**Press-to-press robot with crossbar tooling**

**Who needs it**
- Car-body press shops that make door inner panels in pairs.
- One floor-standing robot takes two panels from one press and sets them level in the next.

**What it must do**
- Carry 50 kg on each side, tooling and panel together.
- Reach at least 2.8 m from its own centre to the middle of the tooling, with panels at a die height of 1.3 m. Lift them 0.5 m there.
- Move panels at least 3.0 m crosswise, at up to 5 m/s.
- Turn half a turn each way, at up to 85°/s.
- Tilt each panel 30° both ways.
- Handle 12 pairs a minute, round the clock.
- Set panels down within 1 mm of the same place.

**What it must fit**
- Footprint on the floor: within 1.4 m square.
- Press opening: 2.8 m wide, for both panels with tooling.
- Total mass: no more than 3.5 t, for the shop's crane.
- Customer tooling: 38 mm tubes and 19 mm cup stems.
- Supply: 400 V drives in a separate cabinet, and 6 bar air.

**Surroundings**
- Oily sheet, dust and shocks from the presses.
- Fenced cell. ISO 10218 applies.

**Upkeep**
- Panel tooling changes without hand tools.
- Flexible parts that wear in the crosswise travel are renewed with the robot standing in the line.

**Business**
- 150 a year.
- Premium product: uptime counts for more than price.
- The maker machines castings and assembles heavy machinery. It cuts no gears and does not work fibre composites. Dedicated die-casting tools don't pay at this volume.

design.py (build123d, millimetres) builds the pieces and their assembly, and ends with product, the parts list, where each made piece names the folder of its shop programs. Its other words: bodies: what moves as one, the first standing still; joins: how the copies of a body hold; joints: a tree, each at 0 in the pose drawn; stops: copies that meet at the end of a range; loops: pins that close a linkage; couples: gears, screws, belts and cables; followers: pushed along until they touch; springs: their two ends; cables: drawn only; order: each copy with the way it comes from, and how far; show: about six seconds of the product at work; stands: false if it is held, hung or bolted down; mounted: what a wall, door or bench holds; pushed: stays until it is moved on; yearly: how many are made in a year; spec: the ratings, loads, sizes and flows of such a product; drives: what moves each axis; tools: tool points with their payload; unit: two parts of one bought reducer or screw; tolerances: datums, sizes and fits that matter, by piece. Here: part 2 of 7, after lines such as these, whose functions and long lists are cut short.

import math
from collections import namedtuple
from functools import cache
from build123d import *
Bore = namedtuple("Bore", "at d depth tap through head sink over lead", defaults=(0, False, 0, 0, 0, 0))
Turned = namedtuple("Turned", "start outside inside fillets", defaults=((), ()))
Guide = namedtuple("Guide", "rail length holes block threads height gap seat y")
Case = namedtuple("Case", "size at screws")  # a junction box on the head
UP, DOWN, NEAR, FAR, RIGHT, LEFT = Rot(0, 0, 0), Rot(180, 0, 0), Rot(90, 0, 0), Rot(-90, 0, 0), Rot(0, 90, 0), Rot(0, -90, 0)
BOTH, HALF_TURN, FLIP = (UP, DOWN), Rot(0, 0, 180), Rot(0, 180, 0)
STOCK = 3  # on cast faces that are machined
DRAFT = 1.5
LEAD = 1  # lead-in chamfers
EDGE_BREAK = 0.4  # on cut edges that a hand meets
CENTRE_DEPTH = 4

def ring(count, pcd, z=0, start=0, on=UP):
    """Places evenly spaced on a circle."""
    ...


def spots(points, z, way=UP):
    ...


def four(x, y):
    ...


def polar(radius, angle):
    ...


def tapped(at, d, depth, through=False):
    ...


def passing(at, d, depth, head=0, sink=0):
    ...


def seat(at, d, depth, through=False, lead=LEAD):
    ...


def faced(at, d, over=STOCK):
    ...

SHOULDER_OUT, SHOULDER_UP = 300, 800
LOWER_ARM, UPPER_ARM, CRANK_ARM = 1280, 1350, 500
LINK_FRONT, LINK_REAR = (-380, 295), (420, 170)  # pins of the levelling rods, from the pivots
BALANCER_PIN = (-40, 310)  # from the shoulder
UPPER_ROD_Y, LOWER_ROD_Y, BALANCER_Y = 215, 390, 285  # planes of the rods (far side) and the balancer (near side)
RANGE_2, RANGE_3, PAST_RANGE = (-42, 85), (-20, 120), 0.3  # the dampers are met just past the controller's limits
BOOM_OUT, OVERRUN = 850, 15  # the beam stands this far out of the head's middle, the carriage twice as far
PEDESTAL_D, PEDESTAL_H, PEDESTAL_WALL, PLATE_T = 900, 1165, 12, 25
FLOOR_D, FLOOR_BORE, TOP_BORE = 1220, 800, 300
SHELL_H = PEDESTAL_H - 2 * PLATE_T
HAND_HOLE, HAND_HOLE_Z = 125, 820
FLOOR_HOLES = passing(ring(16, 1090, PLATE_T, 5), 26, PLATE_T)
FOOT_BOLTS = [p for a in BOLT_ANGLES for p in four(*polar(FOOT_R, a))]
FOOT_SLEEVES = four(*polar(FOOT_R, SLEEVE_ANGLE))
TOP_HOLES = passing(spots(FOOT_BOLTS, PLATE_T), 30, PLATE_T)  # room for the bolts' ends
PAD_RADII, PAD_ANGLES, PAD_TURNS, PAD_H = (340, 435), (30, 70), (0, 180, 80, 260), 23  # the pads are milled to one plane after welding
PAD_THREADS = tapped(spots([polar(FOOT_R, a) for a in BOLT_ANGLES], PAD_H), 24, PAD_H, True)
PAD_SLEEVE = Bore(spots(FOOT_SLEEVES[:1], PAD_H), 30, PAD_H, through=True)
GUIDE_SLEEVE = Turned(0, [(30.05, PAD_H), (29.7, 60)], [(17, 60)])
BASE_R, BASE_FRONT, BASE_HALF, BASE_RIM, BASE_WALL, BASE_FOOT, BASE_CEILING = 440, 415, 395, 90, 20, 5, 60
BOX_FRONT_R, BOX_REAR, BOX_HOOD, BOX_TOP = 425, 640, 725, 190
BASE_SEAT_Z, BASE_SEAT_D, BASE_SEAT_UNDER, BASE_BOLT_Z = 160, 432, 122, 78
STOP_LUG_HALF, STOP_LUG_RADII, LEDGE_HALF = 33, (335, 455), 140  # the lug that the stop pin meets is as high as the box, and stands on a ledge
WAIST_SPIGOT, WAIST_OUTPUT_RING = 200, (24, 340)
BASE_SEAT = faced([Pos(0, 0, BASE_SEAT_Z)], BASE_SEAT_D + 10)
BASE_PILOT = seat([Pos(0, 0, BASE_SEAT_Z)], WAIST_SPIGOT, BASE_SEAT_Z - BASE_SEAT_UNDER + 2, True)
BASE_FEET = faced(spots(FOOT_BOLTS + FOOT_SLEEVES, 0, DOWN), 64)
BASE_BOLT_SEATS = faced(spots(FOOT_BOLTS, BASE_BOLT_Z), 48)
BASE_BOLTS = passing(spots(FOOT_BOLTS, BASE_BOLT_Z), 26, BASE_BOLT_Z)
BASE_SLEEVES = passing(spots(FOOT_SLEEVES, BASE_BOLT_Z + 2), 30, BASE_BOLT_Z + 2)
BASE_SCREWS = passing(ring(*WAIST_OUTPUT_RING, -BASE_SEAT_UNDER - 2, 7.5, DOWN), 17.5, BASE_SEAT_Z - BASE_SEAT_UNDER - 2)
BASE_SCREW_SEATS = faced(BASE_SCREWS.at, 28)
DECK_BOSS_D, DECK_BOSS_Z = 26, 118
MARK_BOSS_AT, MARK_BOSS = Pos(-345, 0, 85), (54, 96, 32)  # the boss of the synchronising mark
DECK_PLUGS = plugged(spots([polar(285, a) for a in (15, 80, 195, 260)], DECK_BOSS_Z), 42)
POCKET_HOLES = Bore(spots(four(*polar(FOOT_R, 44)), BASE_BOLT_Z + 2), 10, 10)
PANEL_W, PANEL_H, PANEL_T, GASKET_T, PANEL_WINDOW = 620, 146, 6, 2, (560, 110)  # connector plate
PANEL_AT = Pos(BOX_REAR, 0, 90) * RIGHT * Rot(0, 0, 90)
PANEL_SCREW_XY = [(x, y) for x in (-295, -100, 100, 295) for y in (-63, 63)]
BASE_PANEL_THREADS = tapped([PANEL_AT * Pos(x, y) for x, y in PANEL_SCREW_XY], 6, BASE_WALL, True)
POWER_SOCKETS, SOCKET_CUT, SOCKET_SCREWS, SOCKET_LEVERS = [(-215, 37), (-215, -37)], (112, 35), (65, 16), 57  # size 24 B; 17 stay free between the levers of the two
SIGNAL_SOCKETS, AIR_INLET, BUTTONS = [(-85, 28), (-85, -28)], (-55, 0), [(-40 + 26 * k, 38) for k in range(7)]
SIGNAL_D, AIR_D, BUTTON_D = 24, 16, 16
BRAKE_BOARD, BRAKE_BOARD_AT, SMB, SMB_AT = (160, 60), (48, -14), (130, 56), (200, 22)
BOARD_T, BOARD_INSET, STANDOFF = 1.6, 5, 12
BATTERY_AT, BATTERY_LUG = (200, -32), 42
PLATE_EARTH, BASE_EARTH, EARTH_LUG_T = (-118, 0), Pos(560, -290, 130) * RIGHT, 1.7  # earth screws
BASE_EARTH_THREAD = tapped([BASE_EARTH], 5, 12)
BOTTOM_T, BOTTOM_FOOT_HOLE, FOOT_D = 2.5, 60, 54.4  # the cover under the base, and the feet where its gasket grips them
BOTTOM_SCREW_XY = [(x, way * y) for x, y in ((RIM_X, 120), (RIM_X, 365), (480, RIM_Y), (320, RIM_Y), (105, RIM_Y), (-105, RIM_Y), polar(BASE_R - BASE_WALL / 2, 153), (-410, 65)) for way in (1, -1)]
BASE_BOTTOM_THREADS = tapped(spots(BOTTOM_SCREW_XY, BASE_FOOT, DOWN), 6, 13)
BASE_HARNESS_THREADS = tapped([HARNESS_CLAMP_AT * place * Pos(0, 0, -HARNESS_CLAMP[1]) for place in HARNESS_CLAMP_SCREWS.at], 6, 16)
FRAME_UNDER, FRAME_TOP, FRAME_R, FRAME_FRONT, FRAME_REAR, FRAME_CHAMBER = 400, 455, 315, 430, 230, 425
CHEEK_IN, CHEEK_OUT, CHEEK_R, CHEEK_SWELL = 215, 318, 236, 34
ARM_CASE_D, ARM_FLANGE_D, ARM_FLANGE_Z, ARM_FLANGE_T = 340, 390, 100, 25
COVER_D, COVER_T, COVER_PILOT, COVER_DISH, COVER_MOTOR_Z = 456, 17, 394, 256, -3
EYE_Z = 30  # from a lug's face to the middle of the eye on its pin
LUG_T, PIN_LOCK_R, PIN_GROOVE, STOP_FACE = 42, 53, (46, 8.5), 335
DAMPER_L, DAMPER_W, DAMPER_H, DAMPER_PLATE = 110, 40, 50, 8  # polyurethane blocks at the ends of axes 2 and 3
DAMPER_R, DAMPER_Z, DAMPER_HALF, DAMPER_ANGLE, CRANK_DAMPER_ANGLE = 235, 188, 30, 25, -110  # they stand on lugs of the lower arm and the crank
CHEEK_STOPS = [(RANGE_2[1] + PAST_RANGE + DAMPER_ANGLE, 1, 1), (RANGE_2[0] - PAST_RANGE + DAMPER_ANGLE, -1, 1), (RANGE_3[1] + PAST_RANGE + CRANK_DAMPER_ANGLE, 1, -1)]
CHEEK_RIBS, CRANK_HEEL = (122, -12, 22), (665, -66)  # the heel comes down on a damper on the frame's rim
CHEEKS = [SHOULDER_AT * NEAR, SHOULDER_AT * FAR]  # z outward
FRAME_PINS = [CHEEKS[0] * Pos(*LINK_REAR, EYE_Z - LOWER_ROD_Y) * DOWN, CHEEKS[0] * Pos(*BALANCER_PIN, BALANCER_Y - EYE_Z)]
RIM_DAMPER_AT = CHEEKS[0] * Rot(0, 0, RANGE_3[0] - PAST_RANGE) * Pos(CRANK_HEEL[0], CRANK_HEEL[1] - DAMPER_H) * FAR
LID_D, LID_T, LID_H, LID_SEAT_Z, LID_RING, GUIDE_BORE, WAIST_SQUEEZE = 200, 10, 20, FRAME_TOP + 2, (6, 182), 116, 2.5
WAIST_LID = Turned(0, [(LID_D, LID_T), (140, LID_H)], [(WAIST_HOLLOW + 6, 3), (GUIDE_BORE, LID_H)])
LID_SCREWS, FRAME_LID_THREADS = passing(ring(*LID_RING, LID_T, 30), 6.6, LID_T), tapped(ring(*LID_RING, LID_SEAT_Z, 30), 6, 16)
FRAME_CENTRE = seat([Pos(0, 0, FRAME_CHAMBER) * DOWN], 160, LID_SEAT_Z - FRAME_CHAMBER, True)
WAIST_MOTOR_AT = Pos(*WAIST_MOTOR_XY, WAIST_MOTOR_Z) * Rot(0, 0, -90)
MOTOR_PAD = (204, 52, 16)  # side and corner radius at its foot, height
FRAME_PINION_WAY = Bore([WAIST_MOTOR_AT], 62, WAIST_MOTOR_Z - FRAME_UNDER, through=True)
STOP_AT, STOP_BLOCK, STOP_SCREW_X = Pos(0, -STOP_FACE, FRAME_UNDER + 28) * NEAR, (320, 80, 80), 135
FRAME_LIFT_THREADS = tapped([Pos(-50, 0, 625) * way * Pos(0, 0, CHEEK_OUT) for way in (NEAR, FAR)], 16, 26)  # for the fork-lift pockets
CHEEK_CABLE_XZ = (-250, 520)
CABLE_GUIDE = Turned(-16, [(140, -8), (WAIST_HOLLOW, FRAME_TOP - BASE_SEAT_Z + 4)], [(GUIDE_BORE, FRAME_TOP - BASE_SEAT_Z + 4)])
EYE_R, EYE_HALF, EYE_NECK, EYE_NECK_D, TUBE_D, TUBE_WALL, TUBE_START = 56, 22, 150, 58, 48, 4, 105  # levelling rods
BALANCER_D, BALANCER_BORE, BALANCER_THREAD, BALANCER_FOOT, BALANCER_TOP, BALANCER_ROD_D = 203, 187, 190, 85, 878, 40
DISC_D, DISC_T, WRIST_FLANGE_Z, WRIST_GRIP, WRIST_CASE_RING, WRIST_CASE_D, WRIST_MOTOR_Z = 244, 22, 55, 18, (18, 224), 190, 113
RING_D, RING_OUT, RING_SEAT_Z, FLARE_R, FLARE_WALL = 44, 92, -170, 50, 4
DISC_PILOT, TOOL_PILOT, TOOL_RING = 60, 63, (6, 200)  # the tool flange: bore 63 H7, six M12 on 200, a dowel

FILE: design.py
DISC_DOWEL = Bore([Pos(-TOOL_RING[1] / 2, 0) * DOWN], 10, DISC_T, through=True)

# ---------------------------------------------------------------- boom; from the tool flange, y along the boom
BEAM_L, BEAM_W, BEAM_H, BEAM_Z, BEAM_WALL, BEAM_PAD = 2400, 290, 100, -208, 4, 108
# The rack's side is the datum: there rails and blocks lie against shoulders. The other rails have none, and are aligned by running head and carriage along before they are tightened.
RAIL_X, RAIL_SHOULDER, SEAT_W, PAD_UNDER = 125, 3.5, 42, 28
HEAD_GUIDE = Guide((28, 26, 20.5), 2446, (80, 30, 9, 14, 12), (60, 120, 93), (20, 30, 8, 10), 45, 6, 52, 220)  # profile rail, size 30, long blocks
CARRIAGE_GUIDE = Guide((20, 17.5, 14.6), 2320, (60, 39, 6, 9.5, 8.5), (44, 78, 51), (16, 18, 5, 6), 30, 4.6, 58, 165)  # size 20
GUIDES = (HEAD_GUIDE, CARRIAGE_GUIDE)
RAIL_SEATS = [way * Pos(side * RAIL_X, 0, g.seat) for g, way in zip(GUIDES, (UP, FLIP)) for side in (-1, 1)]
RAIL_PADS = [Pos(x, 0) * way * Pos(0, 0, g.seat) for g, way in zip(GUIDES, (UP, FLIP)) for x in (-RAIL_X, RAIL_X + (g.rail[0] - SEAT_W) / 2)]
RAIL_HOLE_Y = {g: [g.holes[0] * (k - (g.holes[1] - 1) / 2) for k in range(g.holes[1])] for g in GUIDES}
BLOCK_SCREW_XY = {g: [(x + u, y + v) for x, y in four(RAIL_X, g.y) for u, v in four(*g.threads[:2])] for g in GUIDES}
RACK_X, RACK_SEAT, RACK_L, RACK_W, RACK_LINE, MODULE, PINION_TEETH = 75, 66, 1920, 29, 26, 3, 36
RACK_HOLE_Y, RACK_HOLE_Z, RIB_W, RIB_H, SEAT_STOCK = [125 * k for k in range(-7, 8)], 9, 10.5, 17, 2  # the rack is screwed to a rib of the beam
RACK_BACK, PINION_R = RACK_X - RACK_W / 2, MODULE * PINION_TEETH / 2
DRIVE_AT = Pos(0, 0, BEAM_Z + RACK_SEAT + RACK_LINE + PINION_R) * RIGHT  # the boom motor's axis
DRIVE_FACE, DRIVE_WALL, GEARBOX_L, GEARBOX_SIDE, GEARBOX_PCD, GEARBOX_PILOT, GEARBOX_NOSE = 165, 20, 105, 130, 150, 120, 65
# Belt AT10 on 38 teeth, tightened to 2.4 kN. Its two runs share the peak pull of 3.6 kN, and bear 0.6 and 4.2 kN
BELT_X, BELT_W, BELT_T, BELT_PITCH, PULLEY_R, IDLER_W, IDLER_HUB_R = -60, 50, 2, 10, 59.6, 56, 21
CHAIN_X, CHAIN_W, CHAIN_H, CHAIN_PITCH, CHAIN_END = 15, 66, 26, 44, -110  # it ends so far from the middle of head and carriage
TROUGH_PLAY, TROUGH_WALL, TROUGH_LIP, TROUGH_DEPTH = 2, 3, 11, 30  # the chain's lower run lies on the lips of a trough
NOTCH_HALF, NOTCH_L, NOTCH_R, AXLE_IN, AXLE_D, TAKE_UP = 105, 160, 12, 85, 30, 10  # the idlers run in the beam's notched ends
AXLE_Y = BEAM_L / 2 - AXLE_IN
STRIP, STRIP_PITCH = (2080, 56, 5), 26  # the ribbed strip on the beam's flank: length, width, height over its ribs
UPPER_RAIL_THREADS = tapped([s * Pos(0, y) for s in RAIL_SEATS[:2] for y in RAIL_HOLE_Y[HEAD_GUIDE]], 8, HEAD_GUIDE.seat - PAD_UNDER, True)
LOWER_RAIL_THREADS = tapped([s * Pos(0, y) for s in RAIL_SEATS[2:] for y in RAIL_HOLE_Y[CARRIAGE_GUIDE]], 5, 14)
BEAM_RACK_THREADS = tapped(spots([(RACK_BACK, y) for y in RACK_HOLE_Y], RACK_SEAT + RACK_HOLE_Z, RIGHT), 8, RIB_W, True)
BEAM_ENDS = [Pos(0, -BEAM_L / 2) * NEAR, Pos(0, BEAM_L / 2) * FAR]  # tip, tail; z outward
END_T, END_SCREW_XY, LUG_X, LUG_W, LUG_H, LUG_END, LUG_SCREW = 25, four(RAIL_X, 39), 108, 20, 54, 30, 18
BEAM_END_THREADS = tapped([e * Pos(x, y) for e in BEAM_ENDS for x, y in END_SCREW_XY], 12, 28)
# Shock absorbers meet solid bars on head and carriage, and every block stays on its rail over their whole stroke. Of an overrun's 3200 J each takes what its own side brings:
# the head's stops beam and motor with 31 kN, the carriage's stops its 141 kg with 11.7 kN. So the belt passes nothing on with the rated load, and 3.9 kN without a tool.
ABSORBER_X, ABSORBER_Y, ABSORBER_BODY, ABSORBER_STROKE, ABSORBER_BUTTON = BELT_X, 92, (55, -95), 75, (35, 21)
HEAD_ABSORBER, CARRIAGE_ABSORBER, ABSORBER_NUT = 50, 36, (6, 10)  # threads; the nuts' wall and height
ABSORBER_REACH = ABSORBER_STROKE + ABSORBER_BUTTON[1] - ABSORBER_BODY[1]
STRIKER_X, STRIKER_HALF = (BELT_X - 23, BELT_X + 23), BEAM_L / 2 - ABSORBER_REACH - BOOM_OUT - OVERRUN
END_SCREWS = passing(spots(END_SCREW_XY, END_T), 13.5, END_T)
END_LUG_SCREWS = passing(spots(four(LUG_X, LUG_SCREW), END_T), 9, END_T)
DRAW_SCREW = 12  # two draw each axle along the lugs' slots, and tighten the belt. The peak pull swings the nearer one by 33 MPa; its thread endures 49
END_DRAW_SCREWS = passing(spots([(-LUG_X, 0), (LUG_X, 0)], END_T), DRAW_SCREW + 1, END_T)
END_ABSORBERS = [seat([Pos(ABSORBER_X, y, END_T)], d + 0.5, END_T, True) for y, d in ((ABSORBER_Y, HEAD_ABSORBER), (-ABSORBER_Y, CARRIAGE_ABSORBER))]
LUG_THREADS = tapped([Pos(x, AXLE_IN) * FAR for x in (-LUG_SCREW, LUG_SCREW)], 8, 23)
LUG_DRAW_HOLE = passing([Pos(0, AXLE_IN) * FAR], END_DRAW_SCREWS.d, AXLE_IN - (AXLE_D + TAKE_UP) / 2 + 2)
AXLE = Turned(-LUG_X - AXLE_D / 2, [(AXLE_D - 0.02, LUG_X + AXLE_D / 2)])
AXLE_THREADS = tapped([Pos(0, 0, z) * LEFT * Pos(0, 0, AXLE_D / 2) for z in (-LUG_X, LUG_X)], DRAW_SCREW, AXLE_D, True)
CIRCLIP_T, CIRCLIP_GROOVE = 1.5, (28.6, 1.6)  # DIN 471, one on each side of each idler
CIRCLIP_SEATS = [Pos(0, 0, x) * way * Pos(0, 0, width / 2) for x, width in ((BELT_X, IDLER_W), (CHAIN_X, CHAIN_W + 2)) for way in BOTH]
# Belt clamps: 26 teeth, good for 9.6 kN, lie in a plate's grooves, and the back is squeezed. On the carriage each end of the belt runs through the whole clamp,
# one over the other, with a middle plate between them.
CLAMP_L, CLAMP_BODY_L, CLAMP_W, CLAMP_H, CLAMP_PLATE_T, MIDDLE_PLATE_T, BELT_SQUEEZE = 260, 286, 68, 17, 8, 6, 0.3
CLAMP_GROOVE, CLAMP_GROOVE_Y = (7.4, 2.6), [BELT_PITCH * (k - 12.5) for k in range(26)]
CLAMP_SCREW_XY = [xy for y in (20, 65, 110) for xy in four(29, y)]
# A clamp's two bolts stand outside drum and adapter. Once they are out, it slides from under the head between the blocks, and the belt is changed with the boom on the robot.
CLAMP_BOLT_XY = [(-14, -134), (-14, 134)]
CLAMP_HOLES = passing(spots(CLAMP_SCREW_XY, 0), 5.5, CLAMP_H)
CLAMP_BOLT_THREADS = tapped(spots(CLAMP_BOLT_XY, 0), 10, CLAMP_H - BELT_T + BELT_SQUEEZE, True)
CLAMP_THREADS = tapped(spots(CLAMP_SCREW_XY, CLAMP_PLATE_T), 5, CLAMP_PLATE_T, True)
MIDDLE_PLATE_HOLES = passing(spots(CLAMP_SCREW_XY, MIDDLE_PLATE_T), CLAMP_HOLES.d, MIDDLE_PLATE_T)
CHAIN_BRACKET = (48, 40, 12)
CHAIN_BRACKET_XY = (CHAIN_X, CHAIN_END - CHAIN_BRACKET[1] / 2)
CHAIN_BRACKET_SCREWS = passing(spots([(-14, 0), (14, 0)], CHAIN_BRACKET[2]), 5.5, CHAIN_BRACKET[2], 10, 6)
# The boom is built on a bench; then the head is screwed from above to an adapter on the tool flange.
ADAPTER_T, HEAD_DRUM, HEAD_DRUM_BORE, HEAD_RING_PCD, PINION_WAY = 24, 286, 230, 264, 62
BOOM_ADAPTER = Turned(-ADAPTER_T, [(HEAD_DRUM, 0), (TOOL_PILOT - 0.04, 6)])
FLANGE_SCREWS = passing(ring(*TOOL_RING, ADAPTER_T, 30, DOWN), 13.5, ADAPTER_T, 20, 15)
FLANGE_DOWEL = Bore([Pos(-TOOL_RING[1] / 2, 0)], 10.05, ADAPTER_T, through=True)
HEAD_RING = ring(12, HEAD_RING_PCD, 0, 15)[1:-1]  # open on the pinion's side
HEAD_SCREWS, ADAPTER_DOWELS = passing(HEAD_RING, 11, ADAPTER_T), FLANGE_DOWEL._replace(at=ring(2, HEAD_RING_PCD, 0, 60))
HEAD_THREADS = tapped([place * Pos(0, 0, -ADAPTER_T) for place in HEAD_RING], 10, 24)
HEAD_DOWELS = Bore([place * Pos(0, 0, -ADAPTER_T) for place in ADAPTER_DOWELS.at], 10, 18)
PINION_WINDOW, PINION_RELIEF = (RACK_W + 8, 68), (RACK_W + 8, 94, 10)  # in the adapter
HEAD_UNDER, HEAD_TOP, HEAD_SKIN, HEAD_Y, HEAD_HALF, HEAD_GUSSET = BEAM_Z + HEAD_GUIDE.seat + HEAD_GUIDE.height, -76, 12, (-300, 325), 162, (123, 160, 172)
HEAD_CLAMP_Z, HEAD_CHAIN_Z = BEAM_Z + PULLEY_R + CLAMP_H, BEAM_Z + BEAM_H / 2 + CHAIN_H + CHAIN_BRACKET[2]
BLOCK_SHOULDER = 5  # on the datum side only
HEAD_BLOCK_SCREWS = passing(spots(BLOCK_SCREW_XY[HEAD_GUIDE], HEAD_TOP), 9, HEAD_TOP - HEAD_UNDER, 15, 9)
HEAD_CLAMP_SCREWS = passing(spots([(BELT_X + x, y) for x, y in CLAMP_BOLT_XY], HEAD_TOP), 11, HEAD_TOP - HEAD_CLAMP_Z, 17.5, 9)._replace(over=10)
HEAD_BRACKET_AT = Pos(*CHAIN_BRACKET_XY, HEAD_CHAIN_Z) * DOWN
HEAD_BRACKET_THREADS = tapped([HEAD_BRACKET_AT * place * Pos(0, 0, -CHAIN_BRACKET[2]) for place in CHAIN_BRACKET_SCREWS.at], 5, 13)
HEAD_DRIVE_FACE = faced([DRIVE_AT * Pos(0, 0, DRIVE_FACE)], 196)
# The gearbox slides up and down in its seat. A set screw feeds it toward the rack until the backlash is 0.05
MESH_TRAVEL = 1
HEAD_DRIVE_PILOT = seat([HEAD_DRIVE_FACE.at[0] * Pos(way * MESH_TRAVEL / 2, 0) for way in (1, -1)], GEARBOX_PILOT, DRIVE_WALL, True)
MESH_SCREW_AT = DRIVE_AT * Pos(-GEARBOX_PILOT / 2 - 10, 0, DRIVE_FACE - 9) * LEFT
HEAD_MESH_THREAD = tapped([MESH_SCREW_AT], 8, 10, True)
HEAD_DRIVE_THREADS = tapped(ring(4, GEARBOX_PCD, 0, 45, HEAD_DRIVE_FACE.at[0]), 10, DRIVE_WALL, True)
FRONT_BOX, REAR_BOX = Case((200, 140, 86), (20, -228), ((-86, 56), (86, -56))), Case((160, 116, 70), (-32, 262), ((52, 44), (-52, -44)))
HEAD_BOX_THREADS = tapped(spots([(box.at[0] + u, box.at[1] + v) for box in (FRONT_BOX, REAR_BOX) for u, v in box.screws], HEAD_TOP), 6, HEAD_SKIN, True)
ENTRY_D, ENTRY_X, MOTOR_ENTRY_D, MOTOR_LINES = 50, 12, 32, [(0, -5, 12), (0, 7, 7)]  # the rear box's cable entries
REAR_LID_XY, FUNNEL_H = four(REAR_BOX.size[0] / 2 - 10, REAR_BOX.size[1] / 2 - 10), FLARE_R - 0.5
FUNNEL_SCREWS, REAR_BOX_THREADS = passing(spots(REAR_LID_XY, FUNNEL_H), 5.5, FUNNEL_H, 10, 21), tapped(spots(REAR_LID_XY, REAR_BOX.size[2] - 11), 5, 13)
BOOM_SOCKET_D, BOOM_SOCKET_Z, BOOM_PLUG = 36, 24, (42, 38)  # the lines end in a plug that passes lid, funnel, trumpet and ring, so that this length can be renewed
WAY_D, WAY_BORE, WAY_Z, WAY_SLOT, WAY_DOWN = 46, 40, -47, (48, 26), (-24, 36, -95, -35)  # from the front box through drum and skin to the chain
HOSE_D, HOSE_X, HOSE_Z, HOSE_Y = 50, -228, -42, (275, -205)
CARRIAGE_L, CARRIAGE_HALF, CARRIAGE_H, CARRIAGE_SKIN, CARRIAGE_WALL, CARRIAGE_RIB = 400, 160, 44, 10, 28, 12
CARRIAGE_TOP, SIDE_T, SIDE_TOP, TILT_Z = BEAM_Z - CARRIAGE_GUIDE.seat - CARRIAGE_GUIDE.height, 20, -150, -242
CARRIAGE_CLAMP_Z = BEAM_Z - PULLEY_R - MIDDLE_PLATE_T - CLAMP_H - CARRIAGE_TOP
CARRIAGE_RIB_Y, CARRIAGE_SCREW_Z, CARRIAGE_DOWEL_Y = (-120, -65, 65, 120), (-10, -34), (-92, 92)  # two rows of screws and two dowels hold each side
CARRIAGE_EDGES = [Pos(-CARRIAGE_HALF, 0) * LEFT, Pos(CARRIAGE_HALF, 0) * RIGHT]
CARRIAGE_THREADS = tapped([Pos(0, y, z) * edge for edge in CARRIAGE_EDGES for y in CARRIAGE_RIB_Y for z in CARRIAGE_SCREW_Z], 10, 24)
CARRIAGE_DOWELS = Bore([Pos(0, y, -CARRIAGE_H / 2) * edge for edge in CARRIAGE_EDGES for y in CARRIAGE_DOWEL_Y], 8, 18)
CARRIAGE_BLOCK_SCREWS = passing(spots(BLOCK_SCREW_XY[CARRIAGE_GUIDE], -CARRIAGE_H, DOWN), 5.5, CARRIAGE_H, 10, 9)
CARRIAGE_CLAMP_SCREWS = passing(spots([(BELT_X + x, y) for x, y in CLAMP_BOLT_XY], -CARRIAGE_H, DOWN), 11, CARRIAGE_H + CARRIAGE_CLAMP_Z, 17.5, 3)
CARRIAGE_BRACKET_AT = Pos(*CHAIN_BRACKET_XY)
CARRIAGE_BRACKET_THREADS = tapped([CARRIAGE_BRACKET_AT * place * Pos(0, 0, -CHAIN_BRACKET[2]) for place in CHAIN_BRACKET_SCREWS.at], 5, 13)
CLIP_D, CLIP_OUT, CLIP_X = 20, 17, 110  # the lines leave the carriage downward, away from the rails, and two clamps hold them
CARRIAGE_WAY = Bore([Pos(CHAIN_X, -34, -CARRIAGE_H) * DOWN], WAY_D, CARRIAGE_SKIN, through=True)
CLIP_THREADS = tapped(spots([(CLIP_X, 0), (-CLIP_X, 0)], -CARRIAGE_H, DOWN * Rot(0, 0, 90)), 5, CARRIAGE_SKIN, True)

# ---------------------------------------------------------------- tilt modules and tools; z outward along the crossbar, x downward
SIDE_OUT, TILT_D, TILT_FOOT_D, TILT_BORE, TILT_END = CARRIAGE_HALF + SIDE_T, 134, 150, 112, 405
SIDE_LOW, SIDE_HIGH = CARRIAGE_H + TILT_Z - CARRIAGE_TOP, TILT_Z - SIDE_TOP
TILT_FOOT_RING, TILT_CASE_RING, TILT_OUTPUT_RING = (8, 132), (12, 123), (6, 64)
SIDE_SCREWS = passing(spots([(SIDE_LOW - CARRIAGE_H - z, y) for y in CARRIAGE_RIB_Y for z in CARRIAGE_SCREW_Z], SIDE_OUT), 11, SIDE_T, 17.5, 11)
SIDE_DOWELS = Bore(spots([(SIDE_LOW - CARRIAGE_H / 2, y) for y in CARRIAGE_DOWEL_Y], SIDE_OUT), 8.05, SIDE_T, through=True)
SIDE_PILOT = seat([Pos(0, 0, SIDE_OUT)], 118, 5, lead=0.5)  # centres the tilt housing
SIDE_TILT_SCREWS = passing(ring(*TILT_FOOT_RING, -CARRIAGE_HALF, 22.5, DOWN), 9, SIDE_T, 15, 9)
SIDE_CABLE_WAY = Bore([Pos(0, 0, SIDE_OUT)], 90, SIDE_T, through=True)
TILT_FOOT_END = 250
TILT_HOUSING = Turned(SIDE_OUT - 4.5, [(SIDE_PILOT.d - 0.15, SIDE_OUT), (TILT_FOOT_D, TILT_FOOT_END), (TILT_D, TILT_END)], [(TILT_BORE, TILT_END)])
TILT_FOOT_THREADS = tapped(ring(*TILT_FOOT_RING, -SIDE_OUT, 22.5, DOWN), 8, 18)
TILT_END_THREADS = tapped(ring(*TILT_CASE_RING, TILT_END, 15), 5, 14)
TILT_FLUTES = Bore(ring(8, TILT_FOOT_D + 6, -SIDE_OUT, 0, DOWN)[1:], 20, TILT_FOOT_END - SIDE_OUT, through=True)
TILT_PORTS = passing([Rot(0, 0, a) * Pos(-TILT_D / 2, 0, 306) * LEFT for a in (-35, 35)], 28, 15)
TILT_FOOT_HOLES = Bore([Rot(0, 0, a) * Pos(-TILT_FOOT_D / 2, 0, 232) * LEFT for a in (-22.5, 22.5)], 14, 8)
TILT_MOTOR_Z, TILT_FLANGE, TILT_OUTPUT_Z, COUPLING_D, COUPLING_T = 372, 20, 452, 128, 22
# The motor slides in without leads. Its two keyed sockets then lie over these ports, and the plugs are screwed on from outside
TILT_SOCKET_D, TILT_SOCKET_Z, TILT_PLUG = 17, (138, 166), (20, 60)
TILT_CABLE_PORTS = passing([Pos(TILT_FOOT_D / 2, 0, TILT_MOTOR_Z - z) * RIGHT for z in TILT_SOCKET_Z], 23, 22)
BAR_FROM, BAR_L, BAR_SIDE, BAR_FACET, BAR_WALL, BAR_SCREW, YOKE_T = TILT_OUTPUT_Z + 2 * COUPLING_T + 15, 520, 116, 20, 5, 39, 15
BAR_THREADS = tapped(spots(four(BAR_SCREW, BAR_SCREW), 0, DOWN) + spots(four(BAR_SCREW, BAR_SCREW), BAR_L), 8, 22)
EJECTOR_Z, EJECTOR_HOLES, AIR_LINE_X = 80, 40, 73
BAR_EJECTOR_THREADS = tapped([Pos(BAR_SIDE / 2, 0, EJECTOR_Z + v) * RIGHT for v in (-EJECTOR_HOLES, EJECTOR_HOLES)], 5, BAR_WALL, True)
TOOL_TUBE_D, TOOL_TUBE_WALL, TOOL_TUBE_Y, TOOL_TUBE_Z, SLIT = 38, 3, 118, (285, 1250), 4  # modular tooling: 38 tubes, 19 stems
YOKE_EAR, YOKE_END = 15, 165
YOKE_SCREWS = passing(spots(four(BAR_SCREW, BAR_SCREW), YOKE_T), 9, YOKE_T)
YOKE_BORES = Bore(spots([(0, -TOOL_TUBE_Y), (0, TOOL_TUBE_Y)], YOKE_T), TOOL_TUBE_D, YOKE_T, through=True)
YOKE_WINDOW = Bore([Pos(0, 0, YOKE_T)], 56, YOKE_T, through=True)
YOKE_PINCH = passing([Pos(-YOKE_EAR, y, YOKE_T / 2) * LEFT for y in (-154, 154)], 6.6, YOKE_EAR - SLIT / 2)
YOKE_PINCH_THREADS = tapped([Pos(YOKE_EAR, y, YOKE_T / 2) * RIGHT for y in (-154, 154)], 6, YOKE_EAR - SLIT / 2, True)
SWIVEL_W, SWIVEL_R, SWIVEL_FOOT, SWIVEL_EAR, STEM_D, STEM_SPLAY = 30, 28, 62, 48, 19, 32
SWIVEL_BORE = Bore([Pos(0, 0, SWIVEL_W / 2)], TOOL_TUBE_D, SWIVEL_W, through=True)
SWIVEL_SOCKET = Bore([Pos(SWIVEL_FOOT, 0) * RIGHT], STEM_D + 0.1, 28)
SWIVEL_SET_SCREW = tapped([Pos(SWIVEL_FOOT - 14, 0, SWIVEL_W / 2)], 5, (SWIVEL_W - STEM_D) / 2 + 0.5, True)
SWIVEL_PINCH = passing([Pos(-37, -YOKE_EAR) * NEAR], 6.6, YOKE_EAR - SLIT / 2)
SWIVEL_PINCH_THREAD = tapped([Pos(-37, YOKE_EAR) * FAR], 6, YOKE_EAR - SLIT / 2, True)
BALL_AT, HOLDER_H, CUP_D, CUP_H, CUP_Z = 185, 28, 46, 45, (342, 812)
STEM_WALL, STEM_Z = 3, (SWIVEL_FOOT - SWIVEL_SOCKET.depth, BALL_AT - 16)
HOLDER_PIN_Z, HOLDER_PORT = BALL_AT - 28, Pos(0, 22, -13) * FAR
STEM_PIN_HOLE = Bore([Pos(STEM_D / 2, 0, HOLDER_PIN_Z) * RIGHT], 4, STEM_D, through=True)
PANEL_SHEET = 1.5
DOOR_OUTLINE = [(215, -503, 45), (330, -480, 90), (760, -510, 150), (890, -478, 20), (900, -452, 12), (1090, -568, 300), (1248, -582, 15), (1242, -330, 500),
                (1185, -60, 600), (1065, 215, 600), (915, 525, 50), (215, 465, 60)]
DOOR_WINDOW = [(882, -385, 20), (1088, -520, 200), (1200, -522, 45), (1205, -330, 500), (1150, -70, 600), (1032, 200, 600), (882, 470, 6)]
DOOR_APERTURE = [(410, -115, 25), (410, -178, 25), (480, -200, 25), (490, -278, 25), (688, -302, 25), (688, -115, 25)]
DOOR_HOLES = [((535, 95), 36), ((490, 130), 12), ((585, 60), 12), ((500, 40), 12), ((570, 135), 12), ((660, -350), 28), ((830, 430), 30), ((440, -235), 14), ((670, -460), 14),
              *((xy, 12) for xy in ((590, 110), (715, -325), (532, -318), (680, -417), (615, -417), (735, -490), (815, -355), (815, -260)))]


# ================================================================ sketches
def flat_face(edges, on, z):
    face = Face(Wire(edges))
    return on * Pos(0, 0, z) * (face if face.normal_at().Z > 0 else -face)


def outline(corners, z=0, on=UP):
    """A sketch through corners (x, y) or (x, y, radius)."""
    points, ends = [Vector(c[0], c[1]) for c in corners], []
    for k, p in enumerate(points):
        radius = corners[k][2] if len(corners[k]) > 2 else 0
        back, ahead = (points[k - 1] - p).normalized(), (points[(k + 1) % len(points)] - p).normalized()
        half = math.radians(back.get_angle(ahead)) / 2
        reach = radius / math.tan(half)
        ends.append((p + back * reach, p + (back + ahead).normalized() * (radius / math.sin(half) - radius) if radius else None, p + ahead * reach))
    edges = []
    for k, (a, middle, b) in enumerate(ends):
        edges += [Edge.make_three_point_arc(a, middle, b)] if middle else []
        edges.append(Edge.make_line(b, ends[(k + 1) % len(ends)][0]))
    return flat_face(edges, on, z)


def belted(circles, z=0, on=UP, grow=0):
    """A sketch drawn anticlockwise round circles (x, y, radius); a negative radius is a hollow."""
    circles, runs, edges = [(Vector(x, y), r + grow) for x, y, r in circles], [], []
    for (a, r), (b, s) in zip(circles, circles[1:] + circles[:1]):
        out = (b - a).normalized().rotate(Axis.Z, -math.degrees(math.acos((r - s) / (b - a).length)))
        runs.append((a + out * r, b + out * s))
    for (start, end), following in zip(runs, runs[1:] + runs[:1]):
        edges += [Edge.make_line(start, end), Edge.make_tangent_arc(end, end - start, following[0])]
    return flat_face(edges, on, z)


def circle(d, z=0, at=(0, 0), on=UP):
    return flat_face([Edge.make_circle(d / 2, Plane((*at, 0)))], on, z)


def oblong(x0, x1, y0, y1, z=0, r=0, on=UP):
    return outline([(x0, y0, r), (x1, y0, r), (x1, y1, r), (x0, y1, r)], z, on)


def centred(w, h, z=0, r=0, at=(0, 0), on=UP):
    return oblong(at[0] - w / 2, at[0] + w / 2, at[1] - h / 2, at[1] + h / 2, z, r, on)


def slot(length, width, z=0, on=UP):
    return belted([((length - width) / 2, 0, width / 2), ((width - length) / 2, 0, width / 2)], z, on)


def hexagon(across, z=0):
    return outline([polar(across / math.sqrt(3), 60 * k) for k in range(6)], z)


def sector(radii, angles, z=0, on=UP):
    inner, outer = ([polar(r, a) for a in (angles[0], sum(angles) / 2, angles[1])] for r in radii)
    return flat_face([Edge.make_three_point_arc(*outer), Edge.make_line(outer[2], inner[2]), Edge.make_three_point_arc(*inner[::-1]), Edge.make_line(inner[0], outer[0])], on, z)


def half_section(points, on=UP):
    """The sketch of a round piece, through (radius, z) or (radius, z, fillet)."""
    return outline(points, 0, on * NEAR)


def contour(start, steps, side):
    """The (radius, z) points of a turned piece's outside (side 1) or bore (-1), with a chamfer on each edge."""
    points, radii = [], [d / 2 for d, _ in steps]
    beyond = 0 if side > 0 else math.inf
    for k, (r, z0, z1) in enumerate(zip(radii, [start] + [z for _, z in steps], [z for _, z in steps])):
        before, after = (side * (r - other) for other in (radii[k - 1] if k else beyond, radii[k + 1] if k + 1 < len(radii) else beyond))
        first, last = (min(LEAD, step / 2, r / 20) if step > 1 and r else 0 for step in (before, after))
        points += [(r - side * first, z0), (r, z0 + first)] if first else [(r, z0)]
        points += [(r, z1 - last), (r - side * last, z1)] if last else [(r, z1)]
    return points


def filleted(points, fillets):
    """An outside contour with a radius at the root of each of these shoulders, or in place of the chamfer at its rim."""
    points = list(points)
    for z, radius in fillets:
        root, rim = sorted((k for k, p in enumerate(points) if p[1] == z), key=points.__getitem__)
        if radius > 0:
            points[root] = (*points[root], radius)
        else:
            points[rim] = (points[2 * rim - root][0], z, -radius)
            del points[2 * rim - root]
    return points


def lathe_section(piece):
    inside = piece.inside or [(0, piece.outside[-1][1])]
    bore = contour(piece.start, inside, -1)
    return half_section(filleted(contour(piece.start, piece.outside, 1), piece.fillets) + bore[::-1])


def sections(rows, along, wall=0, count=16, side=1):
    """Rounded sections at even steps along "x" or "y", on curves that pass through the rows and never overshoot them."""
    rates = [[(v - u) / (b[0] - a[0]) for u, v in zip(a, b)] for a, b in zip(rows, rows[1:])]
    slopes = [rates[0], *([2 * p * q / (p + q) if p * q > 0 else 0 for p, q in zip(a, b)] for a, b in zip(rates, rates[1:])), rates[-1]]
    faces = []
    for i in range(count):
        s = rows[0][0] + (rows[-1][0] - rows[0][0]) * i / (count - 1)
        k = max(j for j in range(len(rates)) if rows[j][0] <= s)
        h = rows[k + 1][0] - rows[k][0]
        t = (s - rows[k][0]) / h
        _, a0, a1, z0, z1, r = [(1 + 2 * t) * (1 - t) ** 2 * a + t * (1 - t) ** 2 * h * p + t * t * (3 - 2 * t) * b + t * t * (t - 1) * h * q
                                for a, b, p, q in zip(rows[k], rows[k + 1], slopes[k], slopes[k + 1])]
        z0, z1 = sorted((side * z0, side * z1))
        on = Plane.YZ.offset(s) if along == "x" else Plane.XZ.offset(-s)
        faces.append(oblong(a0 + wall, a1 - wall, z0 + wall, z1 - wall, 0, max(r - wall, 6), on.location))
    return faces


def cut(*patterns):
    """Takes holes, seats and faced stock out of the part that is being built."""
    for p in patterns:
        r, top = p.d / 2, p.over or 0.5
        if p.sink:
            points = [(p.head / 2, top), (p.head / 2, -p.sink), (r, -p.sink)]
        else:
            points = [(r + p.lead, top), (r + p.lead, 0), (r, -p.lead)] if p.lead else [(r, top)]
        if p.tap and not p.through:
            core, floor = r - p.tap / 2, -p.depth - 2 * p.tap
            points += [(r, -p.depth), (core, -p.depth), (core, floor), (0, floor)]
        else:
            points += [(r, -p.depth - 0.5 * p.through), (0, -p.depth - 0.5 * p.through)]
        tool = Solid.revolve(half_section([(0, top), *points]), 360, Axis.Z)
        add([place * tool for place in p.at], mode=Mode.SUBTRACT)


def centre_hole(z, way=1):
    """For the tailstock."""
    return half_section([(0, z), (CENTRE_DEPTH * math.tan(math.radians(30)), z), (0, z + way * CENTRE_DEPTH)])


def turned(piece, *patterns):
    with BuildPart() as part:
        revolve(lathe_section(piece), Axis.Z)
        cut(*patterns)
    return part.part


def sleeve(outside, bore, z0, z1):
    with BuildPart() as part:
        extrude(circle(outside, z0), z1 - z0)
        extrude(circle(bore, z0), z1 - z0, mode=Mode.SUBTRACT)
    return part.part

# ================================================================ pedestal
def make_floor_flange():
    with BuildPart() as flange:
        extrude(circle(FLOOR_D), PLATE_T)
        extrude(circle(FLOOR_BORE), PLATE_T, mode=Mode.SUBTRACT)
        chamfer(flange.edges().filter_by(GeomType.CIRCLE), EDGE_BREAK)
        cut(FLOOR_HOLES)
    return flange.part


def make_pedestal_shell():
    """Rolled plate, with its seam at the back and a hand hole in the near side."""
    spread = math.tan(HAND_HOLE / (PEDESTAL_D - PEDESTAL_WALL))
    with BuildPart() as shell:
        extrude(circle(PEDESTAL_D), SHELL_H)
        extrude(circle(PEDESTAL_D - 2 * PEDESTAL_WALL), SHELL_H, mode=Mode.SUBTRACT)
        for out in (PEDESTAL_D / 2 - 40, PEDESTAL_D / 2 + 10):
            with BuildSketch(Plane.XZ.offset(out)), Locations((0, HAND_HOLE_Z)):
                Ellipse(out * spread, HAND_HOLE / 2)
        loft(mode=Mode.SUBTRACT)
    return shell.part


def make_pedestal_top():
    with BuildPart() as top:
        extrude(circle(PEDESTAL_D), PLATE_T)
        extrude(circle(TOP_BORE), PLATE_T, mode=Mode.SUBTRACT)
        cut(TOP_HOLES)
    return top.part


def make_pedestal_pad():
    with BuildPart() as pad:
        extrude(sector(PAD_RADII, PAD_ANGLES), PAD_H)
        cut(PAD_THREADS, PAD_SLEEVE)
    return pad.part


def make_guide_sleeve():
    return turned(GUIDE_SLEEVE)


# ================================================================ base
def base_plan(z, inset=0):
    r, half, front = BASE_R - inset, BASE_HALF - inset, BASE_FRONT - inset
    side, nose = -math.sqrt(r * r - half * half), math.sqrt(r * r - front * front)
    arcs = [Edge.make_three_point_arc((side, s * half), polar(r, s * 140), (-front, s * nose)) for s in (1, -1)]
    lines = Wire.make_polygon([(side, -half), (BOX_REAR - inset, -half), (BOX_REAR - inset, half), (side, half)], close=False).edges()
    return flat_face([*arcs, *lines, Edge.make_three_point_arc((-front, nose), (-front - 6, 0), (-front, -nose))], UP, z)


def rear_box(inset):
    """The box behind the axis, scooped out for the stop pin's sweep."""
    half, top = BASE_HALF - inset, BOX_TOP - inset
    with BuildPart() as box:
        extrude(outline([(345 + inset, BASE_FOOT), (BOX_REAR - inset, BASE_FOOT), (BOX_REAR - inset, top), (420 + inset, top, 14), (345 + inset, BASE_RIM - inset)], -half, NEAR), 2 * half)
        revolve(half_section([(0, 0), (BOX_FRONT_R + inset - 8, 0), (BOX_FRONT_R + inset + 8, BOX_TOP), (BOX_FRONT_R + inset + 8, BOX_TOP + 9), (0, BOX_TOP + 9)]), Axis.Z, mode=Mode.SUBTRACT)
    return box.part


@cache
def base_casting():
    top = BASE_SEAT_Z + STOCK
    with BuildPart() as base:
        extrude(base_plan(BASE_FOOT), BASE_RIM - BASE_FOOT)
        revolve(half_section([(0, 80), (385, 80), (385, BASE_RIM), (290, 104, 160), (226, 140, 30), (BASE_SEAT_D / 2, 150), (BASE_SEAT_D / 2 - 0.5, top), (0, top)]), Axis.Z)
        for turn in PAD_TURNS:  # bolt pockets
            extrude(sector((352, BASE_R + 5), PAD_ANGLES, BASE_BOLT_Z + 2, Rot(0, 0, turn)), 30, mode=Mode.SUBTRACT)
        add(rear_box(0))
        hood = [(BOX_REAR - 1, BASE_FOOT), (655, BASE_FOOT), (BOX_HOOD, 165), (BOX_HOOD, 180), (BOX_HOOD - 12, BOX_TOP), (BOX_REAR - 1, BOX_TOP)]
        extrude(outline(hood, -BASE_HALF, NEAR), 2 * BASE_HALF)
        extrude(oblong(BOX_REAR, BOX_HOOD + 5, BASE_WALL - BASE_HALF, BASE_HALF - BASE_WALL), BOX_TOP - BASE_WALL, mode=Mode.SUBTRACT)
        for place in DECK_PLUGS.at:
            extrude(circle(DECK_BOSS_D, on=place), -22, taper=-8)
        extrude(outline([(-376, BASE_RIM + 2), (-BASE_R, BASE_RIM + 2), (-BASE_R, BASE_RIM - 20)], 0, NEAR), 48, both=True, mode=Mode.SUBTRACT)  # a facet runs down to the rim
        extrude(centred(*MARK_BOSS[:2], 0, 8, on=MARK_BOSS_AT), MARK_BOSS[2], taper=8)
        extrude(outline([(-4, 118), (0, 112), (4, 118)], -380, Plane.YZ.location), 70, mode=Mode.SUBTRACT)  # the mark's notch
        ledge = [(LEDGE_HALF, BASE_HALF - 1), (STOP_LUG_HALF + 12, STOP_LUG_RADII[1] + 2, 30)]
        extrude(outline(ledge + [(-x, *rest) for x, *rest in ledge[::-1]], BASE_FOOT), BASE_RIM - BASE_FOOT)
        extrude(oblong(-STOP_LUG_HALF, STOP_LUG_HALF, *STOP_LUG_RADII, BASE_RIM - 5, 16), BOX_TOP - BASE_RIM + 5, taper=6)
        # Hollow underneath
        extrude(base_plan(0, BASE_WALL), BASE_CEILING, mode=Mode.SUBTRACT)
        revolve(half_section([(0, 50), (340, 50), (340, 72), (280, 82), (212, 116), (206, BASE_SEAT_UNDER), (0, BASE_SEAT_UNDER)]), Axis.Z, mode=Mode.SUBTRACT)
        add(rear_box(BASE_WALL), mode=Mode.SUBTRACT)
        extrude(centred(*PANEL_WINDOW, 1, 12, on=PANEL_AT), -BASE_WALL - 2, mode=Mode.SUBTRACT)
        extrude(oblong(BASE_EARTH.position.Z - BOX_TOP + 10, 12, -14, 14, 0, 5, BASE_EARTH), -26)  # the earth screw's lug
        extrude(circle(WAIST_SPIGOT - 2 * STOCK, 100), 80, mode=Mode.SUBTRACT)
        for xy in FOOT_BOLTS + FOOT_SLEEVES:
            extrude(circle(58, 65, xy), -65 - STOCK, taper=DRAFT)
    return base.part


def make_base():
    with BuildPart() as base:
        add(base_casting())
        cut(BASE_FEET, BASE_SEAT, BASE_PILOT, BASE_BOLT_SEATS, BASE_BOLTS, BASE_SLEEVES, BASE_SCREW_SEATS, BASE_SCREWS, DECK_PLUGS, POCKET_HOLES)
        cut(BASE_PANEL_THREADS, BASE_EARTH_THREAD, BASE_BOTTOM_THREADS, BASE_HARNESS_THREADS)
    return base.part


def make_bottom_cover():
    """Closes the base from below; its feet stand through it."""
    with BuildPart() as cover:
        extrude(base_plan(0), BOTTOM_T)
        cut(passing(spots(FOOT_BOLTS + FOOT_SLEEVES, BOTTOM_T), BOTTOM_FOOT_HOLE, BOTTOM_T), passing(spots(BOTTOM_SCREW_XY, BOTTOM_T), 6.6, BOTTOM_T))
    return cover.part


def make_bottom_gasket():
    """Lies under the base's rim, and grips each foot."""
    with BuildPart() as gasket:
        extrude(base_plan(0), GASKET_T)
        with BuildPart(mode=Mode.SUBTRACT):
            extrude(base_plan(0, BASE_WALL), GASKET_T)
            for turn in PAD_TURNS:
                extrude(sector((350, BASE_R), PAD_ANGLES, 0, Rot(0, 0, turn)), GASKET_T, mode=Mode.SUBTRACT)
        cut(passing(spots(FOOT_BOLTS + FOOT_SLEEVES, GASKET_T), FOOT_D, GASKET_T), passing(spots(BOTTOM_SCREW_XY, GASKET_T), 6.6, GASKET_T))
    return gasket.part


def board_holes(size, at=(0, 0)):
    return [(at[0] + u, at[1] + v) for u, v in four(size[0] / 2 - BOARD_INSET, size[1] / 2 - BOARD_INSET)]


SOCKET_SCREW_XY = [(x + u, y + v) for x, y in POWER_SOCKETS for u, v in four(*SOCKET_SCREWS)]
STANDOFF_XY = board_holes(BRAKE_BOARD, BRAKE_BOARD_AT) + board_holes(SMB, SMB_AT)
BATTERY_SCREW_XY = [(BATTERY_AT[0] + u, BATTERY_AT[1]) for u in (-BATTERY_LUG, BATTERY_LUG)]
PANEL_THREADS = tapped(spots(SOCKET_SCREW_XY + BATTERY_SCREW_XY, PANEL_T), 4, PANEL_T, True)
PANEL_STANDOFFS = tapped(spots(STANDOFF_XY, PANEL_T), 3, PANEL_T, True)
PANEL_EARTH_THREAD = tapped(spots([PLATE_EARTH], 0, DOWN), 5, PANEL_T, True)


def connector_blank():
    with BuildPart() as plate:
        extrude(centred(PANEL_W, PANEL_H, 0, 6), PANEL_T)
        for xy in POWER_SOCKETS:
            extrude(centred(*SOCKET_CUT, 0, 3, xy), PANEL_T, mode=Mode.SUBTRACT)
        for points, d in ((PANEL_SCREW_XY, 6.6), (SIGNAL_SOCKETS, SIGNAL_D + 0.4), ([AIR_INLET], AIR_D + 0.4), (BUTTONS, BUTTON_D + 0.4)):
            cut(passing(spots(points, PANEL_T), d, PANEL_T))
    return plate.part


def make_connector_plate():
    with BuildPart() as plate:
        add(connector_blank())
        cut(PANEL_THREADS, PANEL_STANDOFFS, PANEL_EARTH_THREAD)
    return plate.part


def make_connector_gasket():
    with BuildPart() as gasket:
        extrude(centred(PANEL_W, PANEL_H, 0, 6), GASKET_T)
        extrude(centred(*PANEL_WINDOW, 0, 12), GASKET_T, mode=Mode.SUBTRACT)
        cut(passing(spots(PANEL_SCREW_XY, GASKET_T), 6.6, GASKET_T))
    return gasket.part


def bare_board(size):
    with BuildPart() as board:
        extrude(centred(*size), BOARD_T)
        cut(passing(spots(board_holes(size), BOARD_T), 3.2, BOARD_T))
    return board.part


def make_brake_board():
    return bare_board(BRAKE_BOARD)


def make_cable_guide():
    return turned(CABLE_GUIDE)


def make_waist_lid():
    return turned(WAIST_LID, LID_SCREWS)


def make_lid_gasket():
    with BuildPart() as gasket:
        add(sleeve(LID_D, FRAME_CENTRE.d, 0, GASKET_T))
        cut(LID_SCREWS)
    return gasket.part


# ================================================================ frame
def cheek_profile(y, grow):
    """A cheek's outline at y, seen from the near side."""
    foot = FRAME_UNDER + 60
    return belted([(-85, foot, 32), (-SHOULDER_OUT, SHOULDER_UP, CHEEK_R), (-392, foot, 32)], -y, NEAR, grow)


def balancer_at_full_reach():
    """The balancer's place on the frame when the lower arm has squeezed its front damper."""
    x, y = polar(LOWER_ARM, 90 + RANGE_2[1] + 6)
    return CHEEKS[0] * Pos(*BALANCER_PIN, BALANCER_Y) * Rot(0, 0, math.degrees(math.atan2(BALANCER_PIN[0] - x, y - BALANCER_PIN[1]))) * FAR


def motor_pad(z):
    """The section of the waist motor's drafted pad, so far above its face."""
    side, corner, height = MOTOR_PAD
    lean = (height + z) * math.tan(math.radians(DRAFT))
    return centred(side - 2 * lean, side - 2 * lean, z, corner - lean, on=WAIST_MOTOR_AT)


def stop_pad(z):
    return centred(STOP_BLOCK[0] + 4, 53, z, on=STOP_AT)


def lid_pad(z):
    return circle(LID_D + 2, z)


@cache
def frame_casting():
    horn = [(*LINK_REAR, 52), (0, 40, 226), (150, -170, 70)]
    with BuildPart() as frame:
        for side in (-1, 1):
            loft([cheek_profile(side * y, grow) for y, grow in ((CHEEK_IN, CHEEK_SWELL), (250, CHEEK_SWELL - 3), (290, 19), (CHEEK_OUT, 0))])
        extrude(belted(horn, -242, CHEEKS[0]), -62)  # carries the lower levelling rod
        extrude(oblong(-700, 400, -400, 400, FRAME_TOP - 10), -200, mode=Mode.SUBTRACT)
        for side in (-1, 1):  # pockets in the cheeks' inner faces
            with BuildPart(mode=Mode.SUBTRACT):
                extrude(cheek_profile(side * (CHEEK_IN - 1), 8), 44, (0, side, 0))
                extrude(cheek_profile(side * (CHEEK_IN - 1), -14), 82, (0, side, 0))
                on = CHEEKS[side > 0]
                revolve(half_section([(0, 200), (200, 200), (202, 252), (226, 262), (226, 320), (0, 320)], on), Axis(on.position, (0, 1, 0)), mode=Mode.SUBTRACT)
                extrude(oblong(-700, 400, -400, 400, FRAME_TOP), -200, mode=Mode.SUBTRACT)
                for angle in CHEEK_RIBS:
                    extrude(oblong(-13, 13, 150, 330, -400, 0, CHEEKS[0] * Rot(0, 0, angle)), 800, mode=Mode.SUBTRACT)
        extrude(outline([(272, 5, 10), (372, 160, 14), (165, 228, 10), (255, 120, 150)], -241, CHEEKS[0]), -42, mode=Mode.SUBTRACT)
        extrude(circle(100, 250, on=FRAME_PINS[0] * Pos(0, 0, -250)), -80, taper=-DRAFT)
        extrude(circle(80, 0, on=FRAME_PINS[0]), STOCK, taper=DRAFT)
        extrude(circle(44, -20, on=FRAME_PINS[0]), -100, mode=Mode.SUBTRACT)
        for angle, way, side in CHEEK_STOPS:
            face, low, high = -way * (DAMPER_HALF + DAMPER_H), DAMPER_R - DAMPER_L / 2 - 2, DAMPER_R + DAMPER_L / 2 + 2
            lug = [(face, low, 3), (face - way * 50, low, 8), (face - way * 45, DAMPER_R, 40), (face - way * 20, high, 8), (face, high, 3)]
            extrude(outline(lug, side * (DAMPER_Z - DAMPER_W / 2), CHEEKS[0] * Rot(0, 0, angle)), side * 94)
        for place in FRAME_LIFT_THREADS.at:
            extrude(outline([(-40, -30, 6), (22, -24, 14), (22, 24, 14), (-40, 30, 6)], 0, place), -60)
        x, y = BALANCER_PIN
        extrude(belted([(x, y, 46), (x - 30, 238, 30), (x + 62, 238, 30)], BALANCER_Y - EYE_Z, CHEEKS[0]), -LUG_T - 2)
        extrude(circle(BALANCER_D + 12, BALANCER_FOOT - 6, on=balancer_at_full_reach()), 300, mode=Mode.SUBTRACT)
        extrude(circle(2 * EYE_R + 16, 0, on=FRAME_PINS[1]), 80, mode=Mode.SUBTRACT)
        extrude(oblong(-EYE_R - 8, EYE_R + 8, -EYE_Z - 20, EYE_Z, 0, 0, balancer_at_full_reach()), BALANCER_FOOT, mode=Mode.SUBTRACT)
        extrude(circle(80, -1, on=FRAME_PINS[1]), STOCK + 1)
        # Floor plate
        plan = [(-FRAME_FRONT, -CHEEK_OUT + 4, 25), (FRAME_REAR + 14, -CHEEK_OUT + 4, 30), (FRAME_REAR + 14, CHEEK_OUT - 4, 120), (-FRAME_FRONT, CHEEK_OUT - 4, 25)]
        extrude(outline(plan, FRAME_UNDER), FRAME_TOP - FRAME_UNDER)
        extrude(circle(2 * FRAME_R - 6, FRAME_UNDER), FRAME_TOP - FRAME_UNDER)
        extrude(stop_pad(STOCK), -STOP_FACE + CHEEK_OUT - 12)
        extrude(centred(DAMPER_W + 4, DAMPER_L + 4, 0, 6, on=RIM_DAMPER_AT), -30)
        extrude(centred(DAMPER_W + 4, DAMPER_L + 4, 0, 6, on=RIM_DAMPER_AT), 20, mode=Mode.SUBTRACT)
        extrude(motor_pad(-MOTOR_PAD[2]), MOTOR_PAD[2] + STOCK, taper=DRAFT)
        extrude(lid_pad(FRAME_TOP), LID_SEAT_Z + STOCK - FRAME_TOP)
        for on in CHEEKS:
            extrude(circle(COVER_D + 4, CHEEK_OUT - 1, on=on), STOCK + 1)
            revolve(half_section([(0, 200), (ARM_CASE_D / 2 - STOCK, 200), (ARM_CASE_D / 2 - STOCK, 268), (COVER_PILOT / 2 - STOCK, 268), (COVER_PILOT / 2 - STOCK, 330), (0, 330)], on),
                    Axis(on.position, (0, 1, 0)), mode=Mode.SUBTRACT)
        extrude(slot(80, 44, -CHEEK_OUT - 5, Pos(CHEEK_CABLE_XZ[0], 0, CHEEK_CABLE_XZ[1]) * NEAR), 2 * CHEEK_OUT + 10, mode=Mode.SUBTRACT)
        # Gear chamber underneath
        extrude(circle(504, FRAME_UNDER - 1), FRAME_CHAMBER - FRAME_UNDER + 1, taper=5, mode=Mode.SUBTRACT)
        extrude(circle(FRAME_CENTRE.d - 2 * STOCK, FRAME_UNDER), 70, mode=Mode.SUBTRACT)
        extrude(circle(FRAME_PINION_WAY.d - 2 * STOCK, 10, on=WAIST_MOTOR_AT), -90, mode=Mode.SUBTRACT)
    return frame.part
